We sell toys and small gadgets from our own web shop and need a foldable quadcopter with two cameras for beginners from 14 years up. They carry it in a jacket pocket, open it by hand, and watch the picture on a phone while flying with a handset. One camera looks ahead and can be aimed downward; the other looks straight down. It must hold its height when the sticks are let go, and show its nose in dim light.

Parcels are dropped and beginners crash, and each return costs us more than the profit on a sale. Buyers should change the battery without tools, and a broken propeller with a small screwdriver. It flies in dry rooms and calm air, at 5 to 35 °C.

The maker is a toy firm with moulding, toolmaking, painting, printing, welding and assembly under one roof. Nearby suppliers do sheet metal, die casting, turning, heading, springs, rubber, foam, textiles, motors, cells and circuit boards.

| Target | Limit |
|---|---|
| Yearly volume | 200,000 |
| Factory cost, for a US$40 shop price | US$12 |
| Folded | 95 x 65 x 45 mm at most |
| Open, over the turning propellers | 210 x 170 mm at most |
| Flying mass | 75 g at most |
| Supply | 3.7 V nominal |
| Power in hover | 13 W |
| Hover on one charge | 0.13 h |
| Full-throttle lift | at least 1.5 times the weight |
| Front camera | level to at least 80° down |
| Charging | micro-USB B, 500 mA at most, within 2.5 h |
| Folding an arm | under 2 N at its end |
| Drop | 1 m onto a wooden floor, still flies |

## Design

The pocket and the hover power pull against each other. A pocket wants short arms and small propellers, but small propellers use more power. I start with the mass. My budget is 56 g, but body 20 g, battery 16 g, four arms 22 g, four rotors 4 g and camera head 2 g add up to 64 g. I size the lift for 64 g, so each rotor carries 16 g in hover.

**Four arms in a pocket**

The cell sets the body's width: a 20 mm pouch in its case is 22.4 mm wide, and the flanks come to 24.9 mm. Each rotor pod is 14.3 mm wide over its screw ears. With all four arms folded side by side in one plane, I would need 24.9 + 4 x 14.3 = 82 mm, against 65 mm allowed. So I fold on two levels, with the front hinges at 26.4 mm above the floor and the rear ones at 8.6 mm. The front arms swing back over the rear arms, which swing forward.

The arms are 51 mm from hinge to rotor. Folded, a front pod then ends level with the battery's grip at the tail, so a longer arm would lengthen the package. The front arms sit high and carry legs; the rear of the body stands on two fins.

The propellers are 60 mm across. Rigid ones, laid along the folded arms, would reach 30 mm past pods that stand 56 mm apart lengthwise: 116 mm in all. Each rotor therefore has two blades that swing on posts and are held out by the spin.

**Thirteen watts**

I estimate 15,000 rpm in hover and 19,900 rpm at full throttle, where a rotor needs 1.8 mN m. Torque goes with speed squared, so hover needs 1.8 x (15.0/19.9)² = 1.02 mN m, or 1.6 W at the shaft.

The cost aim points to brushed coreless motors, each switched by one transistor; brushless ones need a three-phase controller each. I take a 7 x 16 mm can with 0.5 ohm and 0.535 mN m per ampere. Driving the propeller directly, it would draw 1.9 A and lose 1.8 W as heat. Four would take 13.6 W before any camera is on. A slower winding in the same can has the same heat for the same torque.

So I gear down. An 11-tooth pinion drives a 23-tooth crown gear, 2.09 to 1, at about 85%. The motor now gives 0.57 mN m at 1.07 A, and four take about 9.8 W. That leaves some 3 W for idle current, leads, boards and lamps, which isn't enough. At full throttle a motor draws 2.1 A, 0.2 A of it idle current. With 0.66 ohm in the whole circuit it runs at (3.7 - 2.1 x 0.66)/0.000535 = 4,330 rad/s, which is 19,800 rpm at the rotor. With the same idle current, hover takes 4 x 1.27 x (1.76 + 1.27 x 0.66) = 13.2 W, plus 0.38 x 3.7 = 1.4 W for boards and lamps.

Gearing also lets the motor lie in the arm, so the arm is an octagon only 9 mm across. A crown gear suits this because its pinion is a plain spur gear, and a motor glued in slightly too far forward or back does not spoil the mesh. The pinion is acetal and the crown gear PA6. A 1.5 mm steel shaft runs in two oiled bronze bushes, and the upper one takes the lift. Slots in the arm let air reach the can.

**Arms that give way**

Each arm turns on a 3.2 mm post between the two body shells. The screws through these four posts also close the body. A plain friction hinge would loosen with use, so I use a sprung acetal pawl that bears on a hump of the knuckle. It is still on the hump's flank when the arm meets its stop, so it goes on pressing: 6.4 N x tan 32.7° x 5.1 mm = 21 mN m. Each propeller turns the way its arm folds, so its reaction presses the arm on the stop too.

With friction I estimate 55 mN m to fold an arm, about 1.1 N at the pod. In a nose-first crash the front arms can fold back until their legs meet the rear propellers.

**Power, cameras and wires**

The 500 mAh cell sits in a welded case that slides out of the tail, so a spare goes in without tools. A tongue in the case's floor, 1.4 mm thick and 11.7 mm long to its barb, latches it. Lifting the barb by 1 mm strains the tongue by at most 1.5 x 1.4 x 1/11.7² = 1.5%, which ABS stands for a brief pinch. For repeated pinches the square slot corners at its root must be rounded and the latch cycled. The charger and its micro-USB socket are in the pack, so a spare can charge while the craft flies. It charges at 0.28 A. A full cell gives up to 10.4 A at full throttle; the connector is rated at 15 A, and the controller holds the cell under 12 A.

A servo for the front camera would add mass, a driver and cost. The head turns by hand on two 3 mm pins, and a squeezed O-ring on each holds it at any angle. The second camera looks through the belly.

The boards are stacked: video board over the belly vents, battery above it, and the flight board with its barometer under the roof. Two 0.6 mm leads from each motor pass round a sleeve in the hinge, which keeps them off the post. A loop in the body pays out the 6 mm that a fold takes. Motor leads end in two-pole plugs pressed in from above. The lamps have a three-pole plug, so it cannot go into a motor's socket.

**Two hundred thousand a year**

At this volume every plastic structural piece is injection moulded. ABS does for shells, arms and camera head, with 1 to 1.1 mm general walls and about 1° of draft. Blades are polypropylene, which bends before it breaks. The legs are open channels on the lower front arms, each hollowed by one slide. All differences between front and rear are in the lower halves, so two shapes of arm cover serve four arms. Shafts are cold headed, since turning 800,000 would cost more.

The arms are built first, complete with motor and rotor. The camera fork, brow and video board go on the lower shell, then the rear pawls and arms, the tray with the flight board, and the front arms. The plugs, button and upper shell follow, then four screws, and the pack slides in last. For service, two screws free a rotor's blades and four open the body.

**Check against the brief**

- Folded size: met, about 84 x 58 x 38 mm with the camera at its worst angle.
- Open size: met, about 185 x 151 mm.
- Mass: 64 g estimated against 75 g; to be weighed.
- Supply: met, one 3.7 V cell.
- Hover power: missed, an estimated 13.2 + 1.4 = 14.6 W against 13 W. The mass must come down toward my 56 g budget; to be tested.
- Hover time: missed, 0.5 Ah x 3.7 V/14.6 W = 0.127 h from a whole charge, against 0.13 h. It needs the same cut in mass or a larger cell; to be tested.
- Lift: 28 g estimated per rotor, 4 x 28/64 = 1.75 times the weight; to be tested.
- Front camera: met, level to 90° down.
- Charging: micro-USB B and 0.28 A are met. 0.5/0.28 = 1.8 h plus the final taper, about two hours; to be tested.
- Folding force: about 1.1 N estimated; to be tested.
- Drop: to be tested. The arms give way only in their folding direction; a blow the other way goes into the stops. These meet the heels over 1.35 x 1.7 mm, which at ABS's 40 MPa or so yields at 92 N, or 11 N at the pod. A fall can exceed that, so heels and stops must grow first.
- Battery and propeller changes: met, by hand and by two screws.
- Nose in dim light: met, by two headlights.
- Height hold, and flight from 5 to 35 °C: to be tested.
- Phone picture and handset: by Wi-Fi and a separate receiver; range and delay to be tested.
- Volume: moulded and headed pieces suit it; cavities and cycle times must still be worked out.
- Cost: not costed; to be priced against US$12 before release. Brushed motors, the hand-set camera, shared covers and headed shafts serve it.

Some weak spots remain. The blades must be turned in and the rear arms folded before the front ones, because the front legs swing through the rear arms' place. This order stays open until the web shop has answered on it. The blades clear the arm by 1.5 mm, and by an estimated 0.95 mm with all play taken up. Nothing is sealed against water. Only pulling the battery isolates the craft fully.

design.py (build123d, millimetres) builds the pieces and their assembly, and ends with product, the parts list, where each made piece names the folder of its shop programs. Part 1 of 3:

FILE: design.py
"""Folding dual-camera toy quadcopter. The nose points to -y and the craft's left is +x."""
import math
from functools import cache

from build123d import *


# Mouldings and screws
WALL, DRAFT, PIN_DRAFT, LEAD_IN = 1, 1, 0.7, 0.3
SCREW_D, HEAD_D, HEAD_H = 1.2, 2.3, 1
PILOT, CLEAR, BOSS, COUNTERBORE = 0.95, 1.35, 3, 2.6
BOARD_T = 0.8

# Axes: hinge x, hinge y, height of the arm's middle, sweep of the open arm, fold
FRONT = (15.4, -17.9, 26.4, -23, 108.5)
REAR = (17.3, 27.5, 8.6, 26, 116)
ARM_LENGTH, HINGE_OFFSET = 51, 2
TILT_Y, TILT_Z, TILT, TILT_RANGE = -31.2, 11.9, 10, 90

# Arms, from the rotor axis, x outward
ARM_HALF, ARM_SIDE, ARM_FLAT = 4.5, 2.6, 2.1
BEAM_WALL = 1.1
NECK_HALF, NECK_AT, TAPER_AT = 2.55, -40.3, -38
KNUCKLE_R, JAW_PLAY = 4, 0.15
POST_D, POST_PLAY, SLEEVE_D, SPIGOT_PLAY = 3.2, 0.2, 5.2, 0.15
HEEL_R, HEEL_ANGLE, HEEL_ROOT, HEEL_STOP_R, HEEL_STOP_DROP = 6.6, 250, (-48, -3.8), (5.25, 7), 0.85
WIRE_WINDOW, WINDOW_HALF = (110, 250), 0.75
POD_R, POD_H, POD_ROOM, POD_STEP = 6.55, {1: 4.65, -1: 4.8}, 3.65, 2.8  # cover, lower half
EARS = [(7.75, 0), (-6.9, 5.55), (-6.9, -5.55)]
EAR_D, EAR_H = {1: 2.9, -1: 3.2}, {1: 3.1, -1: 3}
POD_BOSS_D, POD_BOSS_H = 5.4, {1: 4.8, -1: 5.3}
SLOT_AT, SLOT_PITCH, SLOT_W, SLOT_EDGE = -15, 3.55, 1.7, 1.65
FACET_X, FACET = (-13, -9.7), [(1.2, ARM_HALF), (3.4, 3.5)]  # on each shoulder of the cover
BEAM_SCREW, BEAM_SCREW_Z, BEAM_BOSS_D, BEAM_SPIGOT_D = (-35, 0), 3.3, 4.4, 2.6
PIP_D, PIP_H, PIP_PITCH, ARM_PIP_AT, BLADE_PIP_AT = 0.9, 0.2, 1.5, -27.5, 4.5
LEG_TOP, LEG_TIP = (-2, 5.2, 6.4, 3.7), (0.1, 1.6, 2.5, 3)  # open edge, corner, crown of the web, half width

# Arm detents: a sprung pawl bears on a round hump of the knuckle at each end of the fold
HUMP_OPEN, HUMP_FOLDED = (3, 4.2), (3.3, 2.4)  # distance from the hinge, diameter
PAWL_AT, PAWL_DROP, PAWL_TRAVEL, PAWL_PLAY = 4.1, 1.55, 1.2, 0.1
PAWL_L, PAWL_W, PAWL_TOP, PAWL_NOSE_R, PAWL_RAMP = 3, 3, 2, 1, 1
STEM_D, STEM_TAIL_D, FORK_T, GUIDE_T, KEEPER_R, KEEPER_W = 1.9, 1.3, 1.1, 1.1, (4.6, 5.65), 2
SPRING_D, SPRING_WIRE, SPRING_COILS, SPRING_FREE, SPRING_L = 3, 0.5, 5, 6.4, 5.6

# Rotor drive
MOTOR_D, MOTOR_L, MOTOR_SHAFT, MOTOR_E, MOTOR_NOSE, MOTOR_AT = 7, 16, 1, 5, 2.5, -7
SEAT_L, SEAT_PLAY, CRUSH_RIBS, CRUSH = 16.7, 0.1, (-9.5, -20.3), 0.08
MODULE, PINION_TEETH, CROWN_TEETH, BACKLASH = 0.4, 11, 23, 0.04
PINION_AT, PINION_L, PINION_WAY, PRESS = -5.9, 2.4, 5.6, 0.04
CROWN_TIP, CROWN_ROOT, CROWN_TOP, CROWN_HUB_D = 1.9, 2.7, 3.4, 3.4
CROWN_TOOTH = [(4.4, 0.3, 0.72), (5.15, 0.16, 1.09)]  # radius, width at the tip, width at the root; straight flanks
SHAFT_D, SHAFT_FOOT, SHAFT_TOP, COLLAR_D, HUB_SEAT_D = 1.5, -4.9, 9.3, 2, 1.3
BUSH_D, BUSH_L, FLANGE_D, FLANGE_T, END_PLAY = 3, 1.1, 3.6, 0.3, 0.1

# Propellers
HUB_Z, SKIRT_R, DISC_Z, DISC_R, PLATE_T = 4.95, 5.8, (6.3, 7.1), 6.3, 0.7
PIVOT_AT, PIVOT_D, EYE_D, EYE_T, EYE_PLAY, PROP_D, BLADE_FOLD = 4.2, 2.5, 5.2, 1.4, 0.15, 60, 94
HUB_BOSS_D, CAP_W, STOP_AT, STOP_D, BLADE_SWING, GATE_FLAT = 2.9, 4.6, 4.4, 2.2, 99, 0.35
BLADE_Z, CAP_Z = DISC_Z[1] + (EYE_T + EYE_PLAY) / 2, DISC_Z[1] + EYE_T + EYE_PLAY
# Span from the pivot, chord, pitch angle, camber, thickness, rise. The blade's mass lies so near the plane of its eye
# that lift and centrifugal pull balance there
BLADE = [(1.6, 3.5, 0, 0, 1.3, 0), (3.5, 3.9, 0, 0, 1.3, 0), (6, 5.3, 5, 0.05, 1.2, 0.05), (10.5, 8.3, 19, 0.3, 1, -0.05), (14.5, 9.2, 20, 0.45, 0.9, -0.15), (19, 8.3, 17, 0.4, 0.85, -0.2),
         (23, 6.4, 14, 0.3, 0.8, -0.2), (PROP_D / 2 - PIVOT_AT, 3.6, 12, 0.15, 0.75, -0.15)]
AEROFOIL, TRAILING_EDGE = [(0.05, 0.65), (0.18, 0.95), (0.5, 1), (0.85, 0.85)], 0.25  # share of the chord from the nose, share of the thickness

# Lower shell
BELLY_Z, BILGE_Z, REAR_FLOOR_Z, DECK_Z, RIM_Z = 2, 4.6, 3.5, 22.3, 22.3 + WALL
FLANK_X, CHEST_X, CHEST_Y, FLANK_END, BROW_Y, DECK_END = 12.45, 11.3, -23.2, 18.5, -29.3, -6.2
TUB = [(CHEST_X - 1.1, CHEST_Y), (CHEST_X, CHEST_Y + 1.1), (CHEST_X, -13.8), (FLANK_X, -11.5), (FLANK_X, 24)]
BELLY_X, BELLY_Y = 8.9, (-15.7, 13)
CHIN = [(9.6, -22.6, 5.1), (BELLY_X, BELLY_Y[0], BELLY_Z), (11.1, -21, 6.9)]  # the facet at each corner of the chin
DECK = [(17.8, BROW_Y), (18.9, -9.6), (13.4, DECK_END)]
BAND_Z = 25.4
BLOCK = [(12, 18.6), (22.6, 24.5, 1.5), (22, 29.4, 1), (19.6, 31.1), (15.6, 31.6)]
BLOCK_TOP, TAIL_X, TAIL_Y = 16.1, 13.4, 37.4
PILLAR = [(11.2, 18.2), (14.85, 20.25), (14.85, 22.2), (11.2, 20.1)]
PAD_Y, PAD_D, PAD_Z, PAD_HOLE = -7.8, 8.6, 0.35, 2.8
FOOT_X, FOOT_Y, FOOT_W, FOOT_L, FOOT_BLEND = 9.9, 30.2, 2.3, (7.2, 11), 0.7
VENT_W, VENT_PITCH, VENT_END, VENT_STARTS = 1.35, 2.3, 10.2, (-2.4, -3.6, -6.6)
PAD_VENT, VENT_FRAME, FRAME_W, FRAME_DEPTH = (4.4, 6.1, -13.5, -8.5), (7.3, 12), 0.5, 0.15
DOMES = [((9, -15.2, 3.2), 1.6), ((10.7, -13.2, 4.4), 1.4)]
BILGE_WINDOWS, BILGE_HOLE = (-7.2, 6.6), -0.6
BELLY_RINGS, RING_D, RING_W, BELLY_HOLE = [(0, 19.4), (0, 27.5)], 5, 0.6, 2.8
SEAT_D, SPIGOT_H, FRONT_SCREW_Z, REAR_SCREW_Z, PEG_D = 6.2, 1.1, DECK_Z + 0.5, 14.4, 1.4
FRONT_BUTTRESS = [(10.3, -23.4), (6.5, -23.4), (6.5, -22.25), (9.8, -22.25), (10.35, -21.7), (10.35, -20.7)]  # on the corner of the chest
REAR_BUTTRESS = [(12.4, 34), (11.1, 34), (11.1, 29.6), (12.3, 29.6)]  # tied to the stern and to the pawls' channel
RAILS, RAIL_X, RUNNER_Y, RUNNER_RAMP = (-3.4, 10.5, 16.5), 10, (19, 33.4), (3, 1.5)
LUG_SLOT = 5.3
SILL_EAR_X, SILL_EAR_T, SILL_EAR_TOP, SILL_PLAY = (6.5, 10.5), 1.4, 13.7, 0.15

# Upper shell
SKIRT_X, SKIRT_Z = 13.6, 22.7
CREST_Y, CREST_Z, BONNET_R, BACK_R = -4, 38.2, 62, 330
GABLE = [(7.4, CREST_Z, 5), (15, CREST_Z - 5.4), (15, -5)]
TAIL = [(TAIL_Y + 0.3, 0), (TAIL_Y - 0.1, 23, 10), (33.8, 29.6, 5), (28, 30.9), (27, 42)]
SHOULDER = [(17.8, BROW_Y), (18.3, -11), (13.2, DECK_END)]
SHOULDER_TOP = [(9, 33.3), (16.3, 32.5, 2), (20, 28.9)]
ROOF_RIB_X, ROOF_RIB_Y = 6, (26.8, 35)
BUTTON_Y, BUTTON_D, BUTTON_TOP, COLLAR_Z = 17.5, 6, 37.2, 36.1
STATUS_AT = (0, 23.1)

# Brow: half sections at its back and at its nose
NOSE_Y, EYE_FROM, EYE_ANGLE = -41.4, 7.7, 29
BROW_BACK = [(7.55, 24.8), (11.1, 22.3, 1.2), (17.8, 24.7, 2), (17.8, 31, 2), (16.2, 32.5, 2), (9, 33.3, 1), (7.3, 33)]
BROW_FRONT = [(7.75, 25.1), (11.1, 22.65, 1.2), (16.1, 24.45, 2), (16.8, 29.8, 2), (15.5, 31.4, 2), (9, 32.7, 1), (7.5, 31.4)]
EYE = [(8.3, 27.7, 0.8), (10.3, 31.2, 0.6), (15.6, 30.1, 0.8), (15.6, 25.6, 0.8), (11.2, 24.4, 1)]
EYE_DEPTH, LAMP_X, LAMP_Z, LENS_D, LENS_SEAT_Y = 0.9, 12.3, 27.8, 3.6, -35.2
GRILLE_W, GRILLE_H, GRILLE_Z, GRILLE_DEPTH, MESH_PITCH, MESH_D = 13.2, 3.7, 27.9, 0.6, 1.1, 0.5
BROW_SCREW = (4.5, 28.4)
LIGHT_BOARD = (29.4, 4.8)

# Camera head, from its pivot, the lens toward -y
BARREL_R, BARREL_HALF, FACE_Y = 7.2, 7.6, -9.3
FACE_W, FACE_H, FACE_R = 14.6, 12, 3.6
BEZEL_W, BEZEL_H, BEZEL_R, BEZEL_SINK, WINDOW_D = 12.6, 9.8, 3, 0.6, 7
FACE_T, HEAD_SCREW, WINDOW_R, WINDOW_T, ACRYLIC_INDEX = 1.9, (5.2, 3.9), 12.5, 1, 1.49
WINDOW_GATE_R, STUB_ROOM = 3.1, (1, 0.55)  # width and depth of the reliefs for the gates of window and bezel
CAMERA_BASE, CAMERA_BASE_T, CAMERA_BARREL_D, CAMERA_BARREL_L = 8, 2.6, 5.4, 2.8
TRUNNION_D, RING_CORD, RING_SQUEEZE, CHEEK_X = 3, 1, 0.15, 7.8
RIBBON_END, RIBBON_Z = 9.5, 0.5
STOP_LUG = ((2.8, 4.9), (-4.6, -2.6), 9)  # x, z and reach
CHEEK = [(5.3, CHEEK_X - 0.5), (5.3, 9.2), (4.7, 9.9), (4.7, 11.5), (4.2, 12)]  # radius, x
CHEEK_CAP_R, CHEEK_GROOVE_R, CHEEK_GROOVE_X, CHEEK_BRIDGE = 2.05, 2.7, 11.3, 2.4
FORK_POST_Y, FORK_X, FORK_FOOT_Z, BRACKET_HALF, BAR_Z = (-26.4, CHEST_Y - 0.1), 11.15, 7.3, 3.4, 21.1
FORK_SCREW, STOP_TAB = (9.5, -24.9), (2.6, 5.2)

# Battery, tray and boards
PACK_HALF, PACK_Y, PACK_Z, PACK_SPLIT, PACK_PLAY, CASE_WALL = 11.2, -10.8, (14, 27.2), 21.9, 0.2, 1
PACK_GATE_X = 6.4  # both halves are gated on the nose, between the plug and the tray's rib
PACK_NOSE, DIRECTOR = (1, 1.8), (0.4, 0.3)  # chamfer round the nose; width and height of the ridge that melts in the weld
CELL_W, CELL_L, CELL_T, CELL_Y, CELL_BOARD = 20, 32, 9, -1.5, 4  # the pouch's largest sizes; 0.9 stays free above it for swelling
CELL_PAD, CELL_PAD_T, CELL_PAD_Y = (14, 20), 1.2, 11.5
RAIL_Z, KEY = PACK_Z[0] - 0.1, 1  # the pack's upper edges are bevelled, so that it goes in one way up only
LATCH_W, LATCH_T, LATCH_ROOT, BARB, LATCH_PLAY, LATCH_SWING, LATCH_GAP = 12, 1.4, 24.5, 0.75, 0.3, 4.8, 1.15
LIP_L, RIDGE_H, RIDGE_PITCH = 4.4, 0.5, 1.8
PLUG_W, PLUG_H, PLUG_PITCH, PLUG_PIN, PLUG_FUNNEL, PLUG_BACK, SOCKET_L = 8, 4, 3, 1.5, 2.6, 2.4, 4.2
CHARGER_HALF, CHARGER_Y, CHARGER_Z, CHARGER_RIB_X, CHARGE_LAMP = 9.8, (-9.7, -2.7), 16.1, 3, (5.9, -3.7)
CHARGER_PADS, USB_NOTCH_Z = [(x, -3.9) for x in (-5.4, -6.8, -8.2)], 16.6  # the cell's plus, minus and thermistor; the notch passes a micro-USB plug
TRAY_Y, TRAY_Z, TRAY_FOOT, TRAY_HALF, TRAY_WALL = (-12.9, 24.5), PACK_Z[1] + PACK_PLAY, 22.1, 12.45, 1.1
TRAY_SCREW, TRAY_FLARE = (8.5, -14.7), (0.55, 1.8)
FLIGHT_Z, FLIGHT_HALF, FLIGHT_Y, TONGUE_HALF, TONGUE_Y = 30.8, 11, (-13.3, 24.5), 7.1, -21.3
FLIGHT_SCREWS, FLIGHT_PEGS = [(-9, -3.4), (9, 22.5)], [(9, -3.4), (-9, 22.5)]
BAROMETER_AT, BAROMETER, FOAM, FOAM_R = (-7.8, 2.4), (2.5, 2, 0.95), (4, 2), 1
VIDEO_Z, VIDEO_HALF, VIDEO_Y = 7.6, 9.5, (-12.6, 17)
VIDEO_SCREWS, VIDEO_PEGS = [(7.2, 14.7), (-7.2, 14.7)], [(7.7, -10.8), (-7.7, -10.8)]
# Sockets on the flight board, Molex Pico-EZmate, as poles and place: the motors from the front left to the rear right, the link, the lamps
SOCKETS = [(2, (4.2, -18.2)), (2, (-4.2, -18.2)), (2, (7.6, -10.45)), (2, (-7.6, -10.45)), (4, (-4, -4.5)), (3, (4, -4.5))]
WIRE_PITCH, HEADER_Y, HEADER_H, MATED_H = 1.2, (-2.5, 2), 1.4, 1.55
BATTERY_ROW, RADIO_AERIAL = -13.9, (6.2, 18)
VIDEO_LINK_PADS = [(-8.1, y) for y in (6.4, 8, 9.6, 11.2)]  # supply, return, serial line and enable
VIDEO_AERIAL, RIBBON_SOCKETS, LAMP_PADS = (0, 15.6), (-6.4, 3.6), (1, -1)
SWITCH_W, SWITCH_H, SWITCH_BODY_H, SWITCH_TRAVEL, PLUNGER_D, BUTTON_PLAY, BUTTON_SKIRT = 6, 3.1, 2.3, 0.25, 3.5, 0.3, 0.4

SIDES = (1, -1)
CUT, KEEP = Mode.SUBTRACT, Mode.INTERSECT


# Sketches and features. An outline is a list of corners (u, v) or (u, v, radius).

def slope(degrees):
    return math.tan(math.radians(degrees))


def polar(radius, degrees, about=(0, 0)):
    return about[0] + radius * math.cos(math.radians(degrees)), about[1] + radius * math.sin(math.radians(degrees))


def mirrored(outline, side=-1):
    return [(side * u, *rest) for u, *rest in outline]


def whole(half):
    return list(half) + mirrored(half)[::-1]


def both(place):
    return [(side * place[0], place[1]) for side in SIDES]


def rect(u0, u1, v0, v1, radius=0):
    return [(u0, v0, radius), (u1, v0, radius), (u1, v1, radius), (u0, v1, radius)]


def corners(outline):
    """Each corner with the unit directions to its two neighbours, and its radius."""
    points = [Vector(*corner[:2]) for corner in outline]
    for k, point in enumerate(points):
        yield point, (points[k - 1] - point).normalized(), (points[(k + 1) % len(points)] - point).normalized(), (*outline[k], 0)[2]


def inset(outline, by):
    """The outline with every side moved inward."""
    way = math.copysign(1, sum(a[0] * b[1] - b[0] * a[1] for a, b in zip(outline, [*outline[1:], outline[0]])))
    moved = []
    for point, back, on, radius in corners(outline):
        sine = on.cross(back).Z * way
        point += (back + on) * (by / sine)
        moved.append((point.X, point.Y, radius and max(radius - math.copysign(1, sine) * by, 0.1)))
    return moved


def spot(u, v, at, axis):
    return Vector({"z": (u, v, at), "y": (u, at, v), "x": (at, u, v)}[axis])


def sketch(outline, at, axis="z"):
    """The outline as a face across the axis: in x and y across z, in x and z across y, in y and z across x."""
    runs = []
    for point, back, on, radius in corners(outline):
        half = math.radians(back.get_angle(on)) / 2
        run = [point + back * (radius / math.tan(half)), point + (back + on).normalized() * (radius / math.sin(half) - radius), point + on * (radius / math.tan(half))] if radius else [point]
        runs.append([spot(p.X, p.Y, at, axis) for p in run])
    edges = []
    for run, after in zip(runs, [*runs[1:], runs[0]]):
        edges += [Edge.make_three_point_arc(*run)] if len(run) > 1 else []
        edges.append(Edge.make_line(run[-1], after[0]))
    return Face(Wire(edges))


def tiers(*levels, axis="z", mode=Mode.ADD):
    """Straight walls from each (level, outline) to the next."""
    loft([sketch(outline, at, axis) for at, outline in levels], ruled=True, mode=mode)


def pad(outline, start, end, draft=DRAFT, axis="z", mode=Mode.ADD):
    """The outline at start, drawn to end and narrowing by the draft."""
    if draft:
        tiers((start, outline), (end, inset(outline, abs(end - start) * slope(draft))), axis=axis, mode=mode)
    else:
        extrude(sketch(outline, start, axis), end - start, dir=spot(0, 0, 1, axis), mode=mode)


def pocket(outline, start, end, draft=0, axis="z"):
    pad(outline, start, end, draft, axis, CUT)


def boss(places, d, start, end, draft=PIN_DRAFT, axis="z", mode=Mode.ADD):
    """Round posts of diameter d at start, narrowing by the draft toward end."""
    length, way = abs(end - start), spot(0, 0, end - start, axis)
    with Locations(*[Plane(spot(u, v, (start + end) / 2, axis), z_dir=way).location for u, v in places]):
        if draft:
            Cone(d / 2, d / 2 - length * slope(draft), length, mode=mode)
        else:
            Cylinder(d / 2, length, mode=mode)


def bore(places, d, start, end, draft=0, axis="z"):
    boss(places, d, start, end, draft, axis, CUT)


def post(places, d, start, end, draft=PIN_DRAFT):
    """Upright posts with a lead-in chamfer at their end."""
    tip = end - math.copysign(LEAD_IN, end - start)
    boss(places, d, start, tip, draft)
    boss(places, d - 2 * abs(tip - start) * slope(draft), tip, end, 45)


def mouth(places, d, at, way):
    """The lead-in chamfer of bores that run up (1) or down (-1) from a face."""
    bore(places, d + 2 * LEAD_IN, at, at + way * (LEAD_IN + 0.1), 45)


def turned(profile, mode=Mode.ADD):
    """A profile of (radius, z) revolved about z."""
    revolve(sketch(profile, 0, "y"), Axis.Z, mode=mode)


def jaws(axis):
    """Heights of the faces below and above a knuckle."""
    return axis[2] - NECK_HALF - JAW_PLAY, axis[2] + NECK_HALF + JAW_PLAY


# Arms. Each is split at the motor's axis; side is 1 for the cover and -1 for the lower half.

HINGE = (-ARM_LENGTH, HINGE_OFFSET)
SEAT_END = MOTOR_AT - SEAT_L


def arm_beam(plan, side, wall):
    """The octagonal beam with its flat neck, less the wall."""
    high, run = ARM_HALF - wall, NECK_AT - TAPER_AT
    pad(plan, 0, side * high)
    lean = (ARM_HALF - ARM_SIDE) / (ARM_HALF - ARM_FLAT)
    edge = [(v, side * (ARM_HALF - (v - ARM_FLAT) * lean - wall * math.hypot(1, lean))) for v in (0.5, 6)]
    for hand in SIDES:
        pocket(mirrored([*edge, (6, edge[0][1])], hand), -60, 0, axis="x")
    start = NECK_AT + 0.4 * wall
    pocket([(-60, side * (NECK_HALF - wall)), (start, side * (NECK_HALF - wall)), (start - 2 * run, side * (2 * ARM_HALF - NECK_HALF - wall)), (-60, side * 8)], -8, 8, axis="y")


@cache
def arm_room(side):
    half = ARM_HALF - WALL
    with BuildPart() as room:
        arm_beam([(-3, half), (HINGE[0] + KNUCKLE_R, half), (HINGE[0] + KNUCKLE_R, 0.7 - half), (-42, -half), (-3, -half)], side, BEAM_WALL)
        boss([(0, 0)], 2 * (POD_R - WALL), 0, side * POD_ROOM, DRAFT)
        pocket(rect(SEAT_END - BEAM_WALL, MOTOR_AT + WALL, -5, 5), 0, side * 5, -PIN_DRAFT)  # motor seat
        bore([BEAM_SCREW], BEAM_BOSS_D, 0, side * 5, -PIN_DRAFT)
    return room.part


def leg_section(sizes, z):
    edge, corner, crown, half = sizes
    ends = [Vector(edge, -half, z), Vector(corner, -half, z), Vector(corner, half, z), Vector(edge, half, z)]
    return ends, Vector(crown, 0, z)


def leg_face(ends, crown):
    return Face(Wire([Edge.make_line(*ends[:2]), Edge.make_three_point_arc(ends[1], crown, ends[2]), Edge.make_line(*ends[2:]), Edge.make_line(ends[3], ends[0])]))


@cache
def leg_room(reach=4):
    """The inside of a leg's channel, open toward the body and widening that way."""
    faces = []
    for (_, corner, crown, half), z in ((LEG_TOP, -POD_H[-1]), (LEG_TIP, -FRONT[2])):
        ends, tip = leg_section((-reach, corner - 0.8 * WALL, crown - WALL - 0.03, half - WALL - 0.08), z)
        flare = Vector(0, (corner + reach) * slope(PIN_DRAFT), 0)
        faces.append(leg_face([ends[0] - flare, ends[1], ends[2], ends[3] + flare], tip))
    with BuildPart() as room:
        loft(faces, ruled=True)
        pocket([(-reach - 1, 0), (8, 0), (8, -POD_BOSS_H[-1] - 0.2), (-3, -POD_BOSS_H[-1] - 0.05), (-reach - 1, -POD_BOSS_H[-1] + (reach - 2) * slope(PIN_DRAFT) - 0.05)], -8, 8, axis="y")
    return room.part


@cache
def arm_half(side):
    with BuildPart() as arm:
        arm_beam([(-3, ARM_HALF), (HINGE[0], ARM_HALF), HINGE, polar(HEEL_R, HEEL_ANGLE, HINGE), HEEL_ROOT, (-42, -ARM_HALF), (-3, -ARM_HALF)], side, 0)
        boss([HINGE], 2 * KNUCKLE_R, 0, side * NECK_HALF, DRAFT)
        rim, face = POD_R - POD_H[side] * slope(DRAFT), side * POD_H[side]
        turned([(0, 0), (POD_R, 0), (rim, face, 0.4), (POD_BOSS_D / 2, face), (POD_BOSS_D / 2 - 0.25, side * POD_BOSS_H[side]), (0, side * POD_BOSS_H[side])])
        boss(EARS, EAR_D[side], 0, side * EAR_H[side], DRAFT)
        pad(rect(POD_R - 1, EARS[0][0], -1.1, 1.1), 0, side * (EAR_H[side] - 0.2))
        add(arm_room(side), mode=CUT)
        # The motor's seat: two ribs crush to centre the can, and the gap between them takes the glue
        with BuildPart(mode=CUT):
            boss([(0, 0)], MOTOR_D + SEAT_PLAY, MOTOR_AT, SEAT_END, 0, "x")
            for x in CRUSH_RIBS:
                bore([(0, 0)], MOTOR_D + 1, x - 0.3, x + 0.3, axis="x")
            boss([(0, 0)], MOTOR_D - CRUSH, MOTOR_AT, SEAT_END, 0, "x")
        bore([(0, 0)], PINION_WAY, MOTOR_AT, MOTOR_AT + 2, axis="x")  # the front wall stops the can by its rim and clears the pinion's teeth
        bore([(0, 0)], MOTOR_D - 2.4, SEAT_END, SEAT_END - 2, axis="x")
        for k in range(3):
            for hand in SIDES:
                pocket(mirrored([(SLOT_EDGE, 0), (ARM_HALF - WALL - 0.05, 0), (ARM_HALF - WALL - 0.1, side * (ARM_SIDE + 0.1)), (6, side * (ARM_SIDE + 0.1)), (6, side * 6), (SLOT_EDGE - 0.1, side * 6)], hand),
                       SLOT_AT - k * SLOT_PITCH - SLOT_W / 2, SLOT_AT - k * SLOT_PITCH + SLOT_W / 2, axis="x")
        bore([(0, 0)], BUSH_D - PRESS, 0, side * 6)
        # The leads' way round the hinge
        pocket([HINGE, *(polar(6, a, HINGE) for a in (WIRE_WINDOW[0], 160, 200)), polar(KNUCKLE_R + 1.2, WIRE_WINDOW[1], HINGE), (HINGE[0] + 5, -2.4), (HINGE[0] + 5, 0)], 0, side * WINDOW_HALF)
    return arm.part


def flipped(part):
    with BuildPart() as other:
        add(mirror(part, about=Plane.XZ, mode=Mode.PRIVATE))
    return other.part


def pips(first, hand):
    """One pip marks the arms and blades that turn counter-clockwise, two the others"""
    return [(first + k * PIP_PITCH, 0) for k in range(1 if hand > 0 else 2)]


@cache
def arm_cover(hand):
    with BuildPart() as cover:
        add(arm_half(1))
        bore(EARS, PILOT, 0, EAR_H[1])
        with BuildPart(mode=CUT):  # the step in the pod's rim
            pad(rect(POD_STEP, 8, -8, 8), POD_H[1] - 0.7, POD_H[1], 0)
            bore([(0, 0)], 2 * POD_R - 1, 0, POD_H[1])
        for side in SIDES:
            pocket(mirrored([*FACET, (FACET[1][0] + 0.5, ARM_HALF)], side), *FACET_X, axis="x")
        bore(pips(ARM_PIP_AT, hand), PIP_D, ARM_HALF, ARM_HALF - PIP_H)
        # The screw behind the motor, and the eye for the lower half's sleeve
        bore([BEAM_SCREW], BEAM_SPIGOT_D + SPIGOT_PLAY, 0, SPIGOT_H)
        bore([BEAM_SCREW], CLEAR, 0, ARM_HALF)
        bore([BEAM_SCREW], COUNTERBORE, BEAM_SCREW_Z, ARM_HALF)
        bore([HINGE], SLEEVE_D + SPIGOT_PLAY, 0, NECK_HALF)
    return cover.part


def make_arm_cover_a():
    return arm_cover(1)


def make_arm_cover_b():
    return flipped(arm_cover(-1))


def hump_lead(hump):
    """The angle between a hump and the pawl whose nose bears on its flank."""
    nose, (at, d) = PAWL_AT + PAWL_NOSE_R, hump
    return math.degrees(math.acos((nose ** 2 + at ** 2 - (d / 2 + PAWL_NOSE_R) ** 2) / (2 * nose * at)))


@cache
def lower_arm(axis):
    """The lower half of an arm that folds counter-clockwise."""
    pawl = 180 + abs(axis[3])
    with BuildPart() as arm:
        add(arm_half(-1))
        # At each end of the fold the pawl is still on a hump's flank, and presses the arm against its stop
        for hump, angle in ((HUMP_OPEN, pawl - hump_lead(HUMP_OPEN)), (HUMP_FOLDED, pawl - axis[4] + hump_lead(HUMP_FOLDED))):
            boss([polar(hump[0], angle, HINGE)], hump[1], -WINDOW_HALF, -NECK_HALF, 0)
        # The sleeve keeps the leads off the post. It and the spigot key the two halves together
        post([HINGE], SLEEVE_D, -WINDOW_HALF, NECK_HALF, 0)
        bore([HINGE], POST_D + POST_PLAY, -NECK_HALF, NECK_HALF)
        mouth([HINGE], POST_D + POST_PLAY, -NECK_HALF, 1)
        post([BEAM_SCREW], BEAM_SPIGOT_D, 0, SPIGOT_H - 0.15, 0)
        bore([BEAM_SCREW], PILOT, SPIGOT_H, BEAM_WALL - ARM_HALF)
        bore(EARS, CLEAR, 0, -EAR_H[-1])
        if axis == FRONT:
            with BuildPart():
                loft([leg_face(*leg_section(LEG_TOP, 0.6 - POD_H[-1])), leg_face(*leg_section(LEG_TIP, -FRONT[2]))], ruled=True)
                add(leg_room(), mode=CUT)
                bore([(0, 0)], BUSH_D - PRESS, 0, -6)
    return arm.part


def make_front_left_arm():
    return lower_arm(FRONT)


def make_front_right_arm():
    return flipped(lower_arm(FRONT))


def make_rear_right_arm():
    return lower_arm(REAR)


def make_rear_left_arm():
    return flipped(lower_arm(REAR))


# Detents

def make_detent_pawl():
    """Its origin is on the stem's axis, at the spring's seat; the nose points along x."""
    half, apex, shoulder = PAWL_W / 2, PAWL_L + PAWL_NOSE_R * (math.sqrt(2) - 1), PAWL_TRAVEL - SPRING_L
    with BuildPart() as pawl:
        pad([(0, -half), (apex - half, -half), (apex, 0, PAWL_NOSE_R), (apex - half, half), (0, half)], -SPRING_D / 2, PAWL_TOP, 0)
        pocket([(PAWL_L - PAWL_RAMP, PAWL_TOP), (apex, PAWL_TOP), (apex, PAWL_TOP - PAWL_RAMP - apex + PAWL_L)], -half, half, axis="y")  # the knuckle pushes it back as the arm goes on
        boss([(0, 0)], STEM_D, 0, shoulder, PIN_DRAFT, "x")
        boss([(0, 0)], STEM_TAIL_D, shoulder, -SPRING_L - FORK_T - 0.2, PIN_DRAFT, "x")
    return pawl.part


def make_detent_spring():
    with BuildPart() as spring:
        turned(rect(SPRING_D / 2 - SPRING_WIRE, SPRING_D / 2, 0, SPRING_L))
    return spring.part


def spring_seat(axis):
    return axis[0] - PAWL_AT - PAWL_L - SPRING_L


def pawl_bed(axis):
    return axis[2] - PAWL_DROP - SPRING_D / 2 - 0.05


def pawl_channel(axis, floor, span, top):
    """Two walls across the body that guide a pair of pawls, and the forks that seat their springs."""
    (x, y, z), gap, seat = axis[:3], PAWL_W / 2 + PAWL_PLAY, spring_seat(axis)
    for side in SIDES:
        pad(rect(HEEL_STOP_R[0] - x, x - HEEL_STOP_R[0], y + side * gap, y + side * (gap + GUIDE_T)), z - HEEL_STOP_DROP, floor, 0)
        thinner = (top - z + PAWL_DROP) * slope(PIN_DRAFT)
        pad(mirrored(rect(seat - FORK_T + thinner, seat - thinner, *span), side), top, floor, -PIN_DRAFT)
    slot = STEM_TAIL_D / 2 + 0.05
    pocket(rect(-seat - 1, seat + 1, y - slot, y + slot), z - PAWL_DROP - slot, top, -PIN_DRAFT)


# Rotor drive

def make_pinion():
    pitch = MODULE * PINION_TEETH / 2
    base, tip, root = pitch * math.cos(math.radians(20)), pitch + MODULE, pitch - 1.25 * MODULE

    def half_angle(radius):
        pressure = math.acos(min(base / radius, 1))
        return math.degrees((math.pi * MODULE / 2 - BACKLASH) / (2 * pitch) + slope(20) - math.radians(20) - math.tan(pressure) + pressure)

    with BuildPart() as pinion:
        with BuildSketch():
            with BuildLine():
                for k in range(PINION_TEETH):
                    middle, step = 360 * (k + 0.5) / PINION_TEETH, 360 / PINION_TEETH
                    for way in SIDES:
                        Line(*[polar(r, middle + way * half_angle(r)) for r in (root, base)])
                        ThreePointArc(*[polar(r, middle + way * half_angle(r)) for r in (base, pitch + 0.1, tip)])
                    Line(*[polar(tip, middle + way * half_angle(tip)) for way in SIDES])
                    Line(polar(root, middle + half_angle(root)), polar(root, middle + step - half_angle(root)))
            make_face()
            Circle((MOTOR_SHAFT - PRESS) / 2, mode=CUT)
        extrude(amount=PINION_L)
        turned([(0, 0), (MOTOR_SHAFT / 2 + 0.2, 0), (0, MOTOR_SHAFT / 2 + 0.2)], CUT)
    return pinion.part


def make_crown_gear():
    hole, rim, thrust = (SHAFT_D - PRESS) / 2, CROWN_TOOTH[1][0] + 0.06, POD_ROOM - FLANGE_T - END_PLAY
    tooth = loft([sketch([(-tip / 2, CROWN_TIP), (tip / 2, CROWN_TIP), (root / 2, CROWN_ROOT), (-root / 2, CROWN_ROOT)], -radius, "x") for radius, tip, root in CROWN_TOOTH], ruled=True)
    with BuildPart() as gear:
        turned([(hole + 0.1, 0), (CROWN_HUB_D / 2 - 0.05, 0), (CROWN_HUB_D / 2, 2.1), (CROWN_HUB_D / 2 + 0.6, CROWN_ROOT), (rim, CROWN_ROOT), (rim, CROWN_TOP),
                (FLANGE_D / 2 + 0.3, CROWN_TOP), (FLANGE_D / 2 + 0.1, thrust), (hole, thrust), (hole, 0.3)])
        with PolarLocations(0, CROWN_TEETH):
            add(tooth)
    return gear.part


def make_rotor_shaft():
    with BuildPart() as shaft:
        turned(shaft_profile())
    return shaft.part


def shaft_profile(stock=0):
    """The collar carries the crown gear and keeps the lower bush in; the hub's seat passes through the upper bush."""
    r, seat, collar = SHAFT_D / 2 + stock, HUB_SEAT_D / 2, FLANGE_T + END_PLAY - POD_ROOM
    return [(0, SHAFT_FOOT), (r - 0.2, SHAFT_FOOT), (r, SHAFT_FOOT + 0.3), (r, collar), (COLLAR_D / 2, collar), (COLLAR_D / 2, 0), (r, 0), (r, HUB_Z), (seat, HUB_Z),
            (seat, SHAFT_TOP - 0.3), (seat - 0.2, SHAFT_TOP), (0, SHAFT_TOP)]


def make_bush():
    hole = SHAFT_D / 2 + 0.02
    with BuildPart() as bush:
        turned([(hole, -FLANGE_T), (FLANGE_D / 2, -FLANGE_T), (FLANGE_D / 2, 0), (BUSH_D / 2, 0), (BUSH_D / 2, BUSH_L - 0.15), (BUSH_D / 2 - 0.15, BUSH_L), (hole, BUSH_L)])
    return bush.part


def make_motor_can():
    with BuildPart() as can:
        turned([(0, 0.5), (MOTOR_NOSE / 2, 0.5), (MOTOR_NOSE / 2, 0), (MOTOR_D / 2, 0, 0.4), (MOTOR_D / 2, -MOTOR_L), (MOTOR_D / 2 - 0.5, -MOTOR_L), (MOTOR_D / 2 - 0.5, 0.4 - MOTOR_L), (0, 0.4 - MOTOR_L)])
        bore([(0, 0)], MOTOR_SHAFT + 0.06, 0.5, 2 - MOTOR_L)
    return can.part


def make_motor_shaft():
    with BuildPart() as shaft:
        boss([(0, 0)], MOTOR_SHAFT, 2.1 - MOTOR_L, MOTOR_E, 0)
        chamfer(shaft.edges().group_by(Axis.Z)[-1], 0.1)
    return shaft.part


# Propellers

PIVOTS = both((PIVOT_AT, 0))


def make_hub():
    """A disc on a skirt. The blades lie on top of it, well clear of the arm."""
    hole, boss_r, (under, top) = (HUB_SEAT_D - PRESS) / 2, HUB_BOSS_D / 2, DISC_Z
    with BuildPart() as hub:
        turned([(hole + 0.05, HUB_Z), (boss_r + 0.15, HUB_Z), (boss_r + 0.2, under), (SKIRT_R - PLATE_T, under), (SKIRT_R - PLATE_T + 0.03, HUB_Z), (SKIRT_R - 0.03, HUB_Z), (SKIRT_R, under),
                (DISC_R, under), (DISC_R, top, 0.3), (boss_r, top), (boss_r - 0.03, SHAFT_TOP, 0.3), (hole, SHAFT_TOP), (hole, HUB_Z + 0.2)])
        boss(PIVOTS, PIVOT_D, HUB_Z, top, 0)
        boss(PIVOTS, PIVOT_D, top, CAP_Z, 0)
        boss([(0, side * STOP_AT) for side in SIDES], STOP_D, top, CAP_Z, 0)
        bore(PIVOTS, PILOT, CAP_Z, HUB_Z)
    return hub.part


def make_hub_cap():
    """A bar screwed down on the two posts, over the blades' eyes"""
    with BuildPart() as cap:
        with BuildSketch(Plane.XY.offset(CAP_Z)):
            SlotCenterToCenter(2 * PIVOT_AT, CAP_W)
        extrude(amount=PLATE_T)
        bore([(0, 0)], HUB_BOSS_D + 0.1, CAP_Z, CAP_Z + PLATE_T)
        bore(PIVOTS, CLEAR, CAP_Z, CAP_Z + PLATE_T)
    return cap.part


def camber_point(station, share, lift=0):
    """A point of a counter-clockwise blade's mean line, by its share of the chord from the nose."""
    span, chord, pitch, camber, _, rise = station
    y, z = polar(chord * (0.5 - share), pitch)
    return Vector(span, y, rise + z + 4 * camber * share * (1 - share) + lift)


def aerofoil(station):
    """A section with a round nose, thinning to its trailing edge."""
    halves = [*((share, thick * station[4] / 2) for share, thick in AEROFOIL), (1, TRAILING_EDGE / 2)]
    round_it = [*((-math.sqrt(share), share, half) for share, half in halves[::-1]), (0, 0, 0), *((math.sqrt(share), share, -half) for share, half in halves)]
    points = [camber_point(station, share, lift) for _, share, lift in round_it]
    return Face(Wire([Edge.make_spline(points, parameters=[along for along, *_ in round_it]), Edge.make_line(points[-1], points[0])]))


@cache
def blade(hand):
    with BuildPart() as wing:
        loft([aerofoil(station) for station in BLADE])
        Cylinder(EYE_D / 2, EYE_T)
        pocket(rect(-EYE_D, GATE_FLAT - EYE_D / 2, -EYE_D, EYE_D), -EYE_T, EYE_T)  # keeps the gate's stub off the hub's boss
        Hole((PIVOT_D + EYE_PLAY) / 2)
        boss(pips(BLADE_PIP_AT, hand), PIP_D, 0, EYE_T / 2 + PIP_H, 0)
    return wing.part


def make_blade_ccw():
    return blade(1)


def make_blade_cw():
    return flipped(blade(-1))


# Lower shell

@cache
def tub(wall):
    """The hull between the flanks, less the wall."""
    lean = (BILGE_Z - BELLY_Z) / (FLANK_X - 0.3 - BELLY_X)
    with BuildPart() as hull:
        pad(inset(whole(TUB), wall), RIM_Z, BELLY_Z)
        pad(inset(whole([(BELLY_X, BELLY_Z), (BELLY_X + 6, BELLY_Z + 6 * lean), (BELLY_X + 6, 30)]), wall), -30, 30, 0, "y", KEEP)
        pad(inset([(BELLY_Y[0], BELLY_Z), (BELLY_Y[1], BELLY_Z), (30, 7.7), (30, 30), (-30, 30), (-30, 8.5)], wall), -20, 20, 0, "x", KEEP)
        for side in SIDES:
            a, b, c = (Vector(corner) for corner in mirrored(CHIN, side))
            split(bisect_by=Plane(a, z_dir=(c - a).cross(b - a) * side).offset(wall), keep=Keep.TOP)
    return hull.part


REAR_PLAN = whole([(11, 15.5), *BLOCK, (TAIL_X, 33.8), (TAIL_X, TAIL_Y, 1.5)])

STERN = whole([(TAIL_X - 1.2, TAIL_Y - 1.2, 0.4), (TAIL_X - 1.2, 32.5), (TAIL_X, 33.3), (TAIL_X, TAIL_Y, 1.5)])


def flank_end(z):
    return FLANK_END - (z - jaws(REAR)[0]) * slope(DRAFT)


@cache
def lower_skin():
    low = jaws(REAR)[0]
    with BuildPart() as skin:
        add(tub(0))
        pocket([(FLANK_END, low), (30, low), (30, 30), (flank_end(30), 30)], -20, 20, axis="x")
        pocket(rect(FLANK_END, 30, 0, low), -20, 20, axis="x")
        tiers((REAR_FLOOR_Z, inset(REAR_PLAN, 1.1)), (REAR_FLOOR_Z + 1.1, REAR_PLAN), (low, REAR_PLAN))
        edge = [(DECK[0][0] - 0.6, BROW_Y), (DECK[1][0] - 0.6, DECK[1][1] - 0.3), (DECK[2][0] - 0.2, DECK_END - 0.6)]
        tiers((DECK_Z, whole(edge)), (DECK_Z + 0.6, whole(DECK)), (jaws(FRONT)[0], whole(DECK)))
        boss([(0, PAD_Y)], PAD_D, BELLY_Z + 0.5, PAD_Z, 3)
        for side in SIDES:
            tip, root = (rect(side * FOOT_X - w / 2, side * FOOT_X + w / 2, FOOT_Y - l / 2, FOOT_Y + l / 2, 0.6) for w, l in zip((FOOT_W, FOOT_W + 0.5), FOOT_L))
            tiers((0, tip), (REAR_FLOOR_Z + 0.1, root))
        roots = skin.edges().filter_by(lambda edge: abs(edge.center().Z - REAR_FLOOR_Z) < 0.01 and abs(abs(edge.center().X) - FOOT_X) < FOOT_W / 2 + 0.3 and abs(edge.center().Y - FOOT_Y) < FOOT_L[1] / 2)
        fillet(roots, FOOT_BLEND)
        with BuildPart():  # the dome at the left corner of the chin, and its fairing toward the flank
            for (x, y, z), radius in DOMES:
                revolve(sketch([(0, z - radius), (radius, z - radius, radius - 0.05), (radius + 0.05, z + 3), (0, z + 3)], 0, "y").moved(Pos(x, y)), Axis((x, y, 0), (0, 0, 1)))
            run = Vector(*DOMES[1][0][:2]) - Vector(*DOMES[0][0][:2])
            loft([Plane(centre, x_dir=run.cross(Vector(0, 0, -1)), z_dir=run).location * sketch(whole([(r - 0.05, 0.05 - r, r - 0.1), (r, 3)]), 0) for centre, r in DOMES], ruled=True)
            pad(inset(whole(TUB), 0.05), RIM_Z, 0, mode=KEEP)
        with BuildPart(mode=CUT):  # the groove that frames the vents
            frame = rect(-VENT_FRAME[0], VENT_FRAME[0], PAD_VENT[2] - 1.2, VENT_FRAME[1], 0.8)
            pad(frame, BELLY_Z, BELLY_Z + FRAME_DEPTH, 0)
            pocket(inset(frame, FRAME_W), BELLY_Z, BELLY_Z + FRAME_DEPTH)
    return skin.part


@cache
def lower_room():
    low = jaws(REAR)[0]
    with BuildPart() as room:
        add(tub(WALL))
        pocket(rect(FLANK_END + 0.5, 30, 0, 30), -20, 20, axis="x")
        tiers((REAR_FLOOR_Z + WALL, inset(REAR_PLAN, 1.1 + 0.4 * WALL)), (REAR_FLOOR_Z + 1.1 + 0.4 * WALL, inset(REAR_PLAN, WALL)), (low, inset(REAR_PLAN, WALL)))
        pad(whole([(DECK[0][0] - WALL, BROW_Y + WALL), (DECK[1][0] - WALL, DECK[1][1] - 0.5), (DECK[2][0] - 0.8, DECK_END - 0.6), (DECK[2][0] - 0.8, DECK_END + 1)]), RIM_Z, 26, 0)
        boss([(0, PAD_Y)], CAMERA_BARREL_D + 0.2, 5, PAD_Z + WALL)
        with BuildPart(mode=CUT):
            boss([(0, PAD_Y)], CAMERA_BARREL_D + 0.2 + 2 * WALL, PAD_Z + WALL + CAMERA_BARREL_L + 0.1, BELLY_Z, 0)
            bore([(0, PAD_Y)], CAMERA_BARREL_D + 0.2, 5, PAD_Z + WALL, PIN_DRAFT)
        bore(VIDEO_SCREWS + VIDEO_PEGS, BOSS, VIDEO_Z, 0, -PIN_DRAFT)
        pocket(STERN, low, 0)
        for side in SIDES:
            pocket(mirrored(PILLAR, side), low, 0)
            pocket(mirrored(rect(TRAY_SCREW[0] - BOSS / 2, 15, TRAY_SCREW[1] - BOSS / 2, TRAY_SCREW[1] + BOSS / 2, 1.4), side), TRAY_FOOT, 0, -PIN_DRAFT)
            for y in RAILS:
                with BuildPart(mode=CUT):  # ribs under the battery's edges, bevelled toward the tail
                    pad(mirrored(rect(RAIL_X, 14, y - WALL / 2, y + WALL / 2), side), RAIL_Z, 0, -PIN_DRAFT)
                    pocket([(y, RAIL_Z), (y + WALL, RAIL_Z), (y + WALL, RAIL_Z - WALL)], -15, 15, axis="x")
    return room.part


def heel_face(axis):
    """Inner and outer end of the face that a left arm's heel meets when the arm is open."""
    return [polar(r, axis[3] + (HEEL_ANGLE if axis == FRONT else -HEEL_ANGLE), axis[:2]) for r in HEEL_STOP_R]

def make_lower_shell():
    (front_low, front_high), (rear_low, rear_high) = jaws(FRONT), jaws(REAR)
    front, rear, floor = both(FRONT[:2]), both(REAR[:2]), REAR_FLOOR_Z + 0.5
    with BuildPart() as shell:
        add(lower_skin())
        add(lower_room(), mode=CUT)
        # Hinge seats, posts and stops
        boss(front, SEAT_D, DECK_Z + 0.7, front_low + JAW_PLAY, 0)
        post(front, POST_D, front_low, front_high - SPIGOT_H)
        bore(front, COUNTERBORE, DECK_Z, FRONT_SCREW_Z)
        bore(front, CLEAR, DECK_Z, front_high)
        boss(rear, SEAT_D, rear_low + JAW_PLAY, floor, -2)
        post(rear, POST_D, rear_low, rear_high - SPIGOT_H)
        bore(rear, PILOT, rear_high - SPIGOT_H, REAR_FLOOR_Z + 2, PIN_DRAFT)
        for side in SIDES:
            pad(mirrored(heel_face(FRONT) + FRONT_BUTTRESS, side), RIM_Z, FRONT[2] - HEEL_STOP_DROP, 0)
            pad(mirrored(heel_face(REAR) + REAR_BUTTRESS, side), REAR[2] - HEEL_STOP_DROP, floor, -PIN_DRAFT)
            pad(mirrored(PILLAR, side), rear_low, rear_high)
        pad(STERN, rear_low, rear_high)
        # Two ears of the stern lap over the upper shell's sill and take the pull of the battery's barb off it; two ribs tie the stern to the runners
        with BuildPart():
            back, top, seat = SILL_Y + WALL + SILL_PLAY, SILL_EAR_TOP, spring_seat(REAR)
            for side in SIDES:
                pad(mirrored(rect(*SILL_EAR_X, TAIL_Y - WALL / 2, back + SILL_EAR_T, 0.3), side), rear_low, top)
                pad(mirrored(rect(seat - FORK_T + 0.1, seat - 0.1, RUNNER_Y[1] - WALL, TAIL_Y - WALL), side), rear_high - 0.1, floor, -PIN_DRAFT)
            pocket([(SILL_Y, rear_high), (back, rear_high), (back + (top - rear_high) * slope(DRAFT), top - LEAD_IN), (back + LEAD_IN, top), (SILL_Y, top)], -TAIL_X, TAIL_X, axis="x")
        # The rear pawls' channel. Its forks run on as the battery's rails, with a ramp toward the sill
        with BuildPart():
            pawl_channel(REAR, floor, RUNNER_Y, RAIL_Z)
            (run, drop), end = RUNNER_RAMP, RUNNER_Y[1]
            pocket([(end - run, RAIL_Z), (end + run, RAIL_Z), (end + run, RAIL_Z - 2 * drop)], -RAIL_X, RAIL_X, axis="x")
            pad(rect(PAWL_AT - REAR[0], REAR[0] - PAWL_AT, REAR[1] - WALL / 2, REAR[1] + WALL / 2), pawl_bed(REAR), floor, 0)
        # The band behind the brow, with the lugs for its screws
        x, z = BROW_SCREW
        pad(rect(-16.6, 16.6, BROW_Y, BROW_Y + WALL), RIM_Z, BAND_Z, 0)
        for side in SIDES:
            pad(rect(side * x - 2.2, side * x + 2.2, BROW_Y, BROW_Y + WALL + 0.15), RIM_Z, z + 1.2, PIN_DRAFT)
            pocket([(side * x - CLEAR / 2, z - CLEAR / 2, 0.6), (side * x + CLEAR / 2, z - CLEAR / 2, 0.6), (side * x + CLEAR / 2, z + 2), (side * x - CLEAR / 2, z + 2)], BROW_Y - 1, BROW_Y + 2, axis="y")
        # Way for the camera's ribbon and stop lug
        pocket(rect(-LUG_SLOT, LUG_SLOT, CHEST_Y - 0.1, CHEST_Y + 2), TILT_Z + STOP_LUG[1][0], 25, -DRAFT)
        bore(both(FORK_SCREW), CLEAR, DECK_Z, 25)
        bore(both(TRAY_SCREW), PILOT, TRAY_FOOT, TRAY_FOOT - 3.7, PIN_DRAFT)
        bore(VIDEO_SCREWS, PILOT, VIDEO_Z, VIDEO_Z - 3.7, PIN_DRAFT)
        boss(VIDEO_PEGS, PEG_D, VIDEO_Z, VIDEO_Z + 1.3, 2)
        # Belly: camera window, vents, bilge windows and the two round marks
        bore([(0, PAD_Y)], PAD_HOLE, 0, BELLY_Z)
        for side in SIDES:
            for k, start in enumerate(VENT_STARTS):
                x = side * (k + 0.5) * VENT_PITCH
                pocket(rect(x - VENT_W / 2, x + VENT_W / 2, start, VENT_END, 0.3), BELLY_Z - 0.1, BELLY_Z + WALL + 0.1)
            pocket(mirrored(rect(*PAD_VENT, 0.5), side), BELLY_Z - 0.1, BELLY_Z + WALL + 0.1)
            for y in BILGE_WINDOWS:
                pocket(mirrored(rect(BELLY_X + 0.1, RAIL_X + 0.5, y - 1.7, y + 1.7, 0.4), side), BELLY_Z, BILGE_Z + 0.4)
        bore(both((9.5, BILGE_HOLE)), 1.3, BELLY_Z, BILGE_Z + 0.4)
        with BuildPart():
            boss(BELLY_RINGS, RING_D, REAR_FLOOR_Z + 0.1, REAR_FLOOR_Z - 0.25, 15)
            bore(BELLY_RINGS, RING_D - 2 * RING_W, REAR_FLOOR_Z + 0.1, REAR_FLOOR_Z - 0.3)
        bore(BELLY_RINGS[:1], BELLY_HOLE, REAR_FLOOR_Z - 0.3, REAR_FLOOR_Z + 1.5)
    return shell.part


# Upper shell

@cache
def spine(wall):
    """The long middle of the upper shell, less the wall."""
    section = sketch(inset(whole(GABLE), wall), CREST_Y, "y")
    flare = SKIRT_Z * slope(DRAFT)
    with BuildPart() as body:
        revolve(section, Axis((0, CREST_Y, CREST_Z - BONNET_R), (1, 0, 0)), 50)
        revolve(section, Axis((0, CREST_Y, CREST_Z - BACK_R), (-1, 0, 0)), 10)
        pad(rect(wall - SKIRT_X - flare, SKIRT_X + flare - wall, BROW_Y + 1 if not wall else BROW_Y + 1.5, 45), 0, 42, mode=KEEP)
        pad(inset([(-45, 42), (-45, 0), *TAIL], wall), -20, 20, 0, "x", KEEP)
    return body.part


@cache
def shoulders(wall):
    """The upper jaws of the front hinges, less the wall; the room is open to the brow."""
    plan = inset(whole(SHOULDER), wall)
    if wall:
        plan = [(x, y - 2 * (y < -28) + 3 * (y > -8), r) for x, y, r in plan[:2]] + [(12.2, DECK_END - 0.3)]
        plan = whole(plan)
    with BuildPart() as body:
        pad(plan, jaws(FRONT)[0], 35)
        pad(inset(whole([*SHOULDER_TOP, (20, 20)]), wall), -35, 0, 0, "y", KEEP)
    return body.part


@cache
def upper_skin():
    plan = [(11, BLOCK[0][1] - 0.55), *BLOCK[1:], (11, 34.5)]
    with BuildPart() as skin:
        add(spine(0))
        add(shoulders(0))
        for side in SIDES:
            tiers(*[(z, mirrored(inset(plan, by), side)) for z, by in ((jaws(REAR)[1], 0), (BLOCK_TOP - 0.5, 0.07), (BLOCK_TOP, 0.57))])
    return skin.part


@cache
def under_edge():
    """All that lies below the upper shell's edge."""
    (low, high), rear = jaws(FRONT), jaws(REAR)[1]
    with BuildPart() as below:
        pad([(-70, -20), (-70, low), (-25.45, low), (-25.35, high), (DECK_END - 0.1, high), (DECK_END + 0.1, SKIRT_Z), (16.3, SKIRT_Z, 2), (17.9, rear), (70, rear), (70, -20)], -60, 60, 0, "x")
    return below.part


BAY = whole([(PACK_HALF + PACK_PLAY, RAIL_Z), (PACK_HALF + PACK_PLAY + 0.12, TRAY_Z)])


def make_upper_shell():
    front_high, (rear_low, rear_high) = jaws(FRONT)[1], jaws(REAR)
    front, rear = both(FRONT[:2]), both(REAR[:2])
    with BuildPart() as shell:
        add(upper_skin())
        add(spine(WALL), mode=CUT)
        add(shoulders(WALL), mode=CUT)
        for side in SIDES:
            pocket(mirrored(inset([(10, BLOCK[0][1] - 1.1), *BLOCK[1:], (10, 34.5)], WALL), side), rear_high, BLOCK_TOP - WALL, DRAFT)
        add(under_edge(), mode=CUT)
        pocket(BAY, 30, 45, axis="y")
        # Hinge seats, the prongs that keep the pawls down, and the ribs over the tray's tail and the battery
        with BuildPart():
            boss(front, SEAT_D, front_high, 36, -PIN_DRAFT)
            for side in SIDES:
                for x, y, z, *_ in (FRONT, REAR):
                    pad(mirrored(rect(x - KEEPER_R[1], x - KEEPER_R[0], y - KEEPER_W / 2, y + KEEPER_W / 2), side), z - PAWL_DROP + PAWL_TOP + JAW_PLAY, 40, -PIN_DRAFT)
                pad(mirrored(rect(FLIGHT_HALF + 0.35, SKIRT_X, TRAY_Y[1] - 3, TRAY_Y[1] - 3 + WALL), side), TRAY_Z + TRAY_WALL + 0.1, 40, -PIN_DRAFT)
                pad(mirrored(rect(ROOF_RIB_X - WALL / 2, ROOF_RIB_X + WALL / 2, *ROOF_RIB_Y), side), TRAY_Z, 40, -PIN_DRAFT)
            add(inside_roof(), mode=KEEP)
        post(front, POST_D, front_high, front_high - SPIGOT_H, 3)
        bore(front, PILOT, front_high - SPIGOT_H, front_high + 2.3, PIN_DRAFT)
        boss(rear, SEAT_D, rear_high, BLOCK_TOP - 0.3, -DRAFT)
        for x, y in rear:
            pad(rect(x - 1.5, x + 1.5, y, y + 3.3), rear_high, BLOCK_TOP - 0.6, -DRAFT)
        post(rear, POST_D, rear_high, rear_high - SPIGOT_H, 3)
        bore(rear, COUNTERBORE, REAR_SCREW_Z, BLOCK_TOP, -PIN_DRAFT)
        bore(rear, CLEAR, rear_low, BLOCK_TOP)
        # Power button and status lamp
        boss([(0, BUTTON_Y)], BUTTON_D + 0.4 + 2 * WALL, COLLAR_Z, COLLAR_Z + 0.9, 0)
        bore([(0, BUTTON_Y)], BUTTON_D + 0.4, COLLAR_Z, 40)
        mouth([(0, BUTTON_Y)], BUTTON_D + 0.4, COLLAR_Z, 1)
        bore([STATUS_AT], 1.4, 35, 40)
    return shell.part


@cache
def inside_roof():
    """Ribs and bosses end in the middle of the roof."""
    with BuildPart() as inside:
        add(spine(WALL / 2))
        add(shoulders(WALL / 2))
    return inside.part


# Brow and headlights

def brow_face(depth, eye_depth):
    """Plan of the brow's three front facets, set back."""
    y = NOSE_Y + depth
    start = EYE_FROM - (eye_depth - depth) / slope(EYE_ANGLE)
    return whole([(start, y), (22, y + (22 - start) * slope(EYE_ANGLE)), (22, -20)])


@cache
def brow_body(wall):
    with BuildPart() as body:
        tiers((BROW_Y, inset(whole(BROW_BACK), wall)), (NOSE_Y - 0.5, inset(whole(BROW_FRONT), wall)), axis="y")
        pad(brow_face(GRILLE_DEPTH + 0.3 + wall, EYE_DEPTH + 1.15 * wall) if wall else brow_face(0, 0), 20, 36, 0, mode=KEEP)
    return body.part


def make_brow():
    lamps, screws = both((LAMP_X, LAMP_Z)), both(BROW_SCREW)
    with BuildPart() as brow:
        add(brow_body(0))
        add(brow_body(WALL), mode=CUT)
        with BuildPart():
            boss(lamps, LENS_D + 2 * WALL, LENS_SEAT_Y, NOSE_Y, 0, "y")
            boss(screws, BOSS, BROW_Y - BOARD_T, NOSE_Y, -PIN_DRAFT, "y")
            for x, z in screws:
                pad(rect(x - WALL / 2, x + WALL / 2, BROW_FRONT[0][1] + 0.5, z), BROW_Y - BOARD_T, NOSE_Y, -PIN_DRAFT, "y")
            pad(brow_face(1, 1.3), 20, 36, 0, mode=KEEP)
        with BuildPart(mode=CUT):
            for side in SIDES:
                pad(mirrored(EYE, side), NOSE_Y, -34, 2, "y")
            pocket(brow_face(EYE_DEPTH, EYE_DEPTH), 20, 36)
        pocket(rect(-GRILLE_W / 2, GRILLE_W / 2, GRILLE_Z - GRILLE_H / 2, GRILLE_Z + GRILLE_H / 2, 0.5), NOSE_Y, NOSE_Y + GRILLE_DEPTH, 5, "y")
        mesh = [((k - (10 - row % 2) / 2) * MESH_PITCH, GRILLE_Z + (row - 2) * MESH_PITCH / 1.8) for row in range(5) for k in range(11 - row % 2)]
        bore(mesh, MESH_D, NOSE_Y + GRILLE_DEPTH, NOSE_Y + GRILLE_DEPTH + 0.3, axis="y")
        bore(lamps, LENS_D + 0.1, LENS_SEAT_Y, NOSE_Y, axis="y")
        bore(screws, PILOT, BROW_Y - BOARD_T, BROW_Y - BOARD_T - 3.7, axis="y")
    return brow.part


def make_lens():
    """A light pipe from the LED to the eye; z runs forward from its seat."""
    r, back = LENS_D / 2, LENS_SEAT_Y - BROW_Y + BOARD_T + 1.2
    with BuildPart() as lens:
        turned([(0, back), (1.3, back), (1.45, -1), (r + 0.6, -1), (r + 0.6, 0), (r, 0), (r, 2.9), (r - 0.45, 3), (r - 0.5, 4.2, 1.1), (0, 4.2)])
    return lens.part


# Camera

@cache
def barrel(wall):
    half = BARREL_HALF - wall
    with BuildPart() as body:
        revolve(sketch([(-half - 0.1, 0), (half + 0.1, 0), (half + 0.1, BARREL_R - wall, 1.6 - wall), (-half - 0.1, BARREL_R - wall, 1.6 - wall)], 0, "y"), Axis.X)
        pad(whole([(half - 9 * slope(DRAFT), -9), (half, 0), (half - 9 * slope(DRAFT), 9)]), -9, 9, 0, mode=KEEP)
    return body.part


def trunnion_seats():
    """Eyes for the fork's pins, each with a recess for its friction ring."""
    for side in SIDES:
        bore([(0, 0)], TRUNNION_D + 0.2, side * 4, side * 9, axis="x")
        bore([(0, 0)], TRUNNION_D + 2 * RING_CORD + 0.3, side * (CHEEK_X - RING_CORD + RING_SQUEEZE), side * 9, axis="x")


def trunnion_pads(way):
    for side in SIDES:
        pad(mirrored(rect(CHEEK_X - RING_CORD + RING_SQUEEZE - 1.1, BARREL_HALF - 0.5, -3.6, 3.6), side), 0, way * 5.2, -PIN_DRAFT, "y")


HEAD_SCREWS = [HEAD_SCREW, (-HEAD_SCREW[0], -HEAD_SCREW[1])]
FACE = rect(-FACE_W / 2, FACE_W / 2, -FACE_H / 2, FACE_H / 2, FACE_R)
BEZEL = rect(-BEZEL_W / 2, BEZEL_W / 2, -BEZEL_H / 2, BEZEL_H / 2, BEZEL_R)
CAMERA_Y = FACE_Y + FACE_T - 0.5
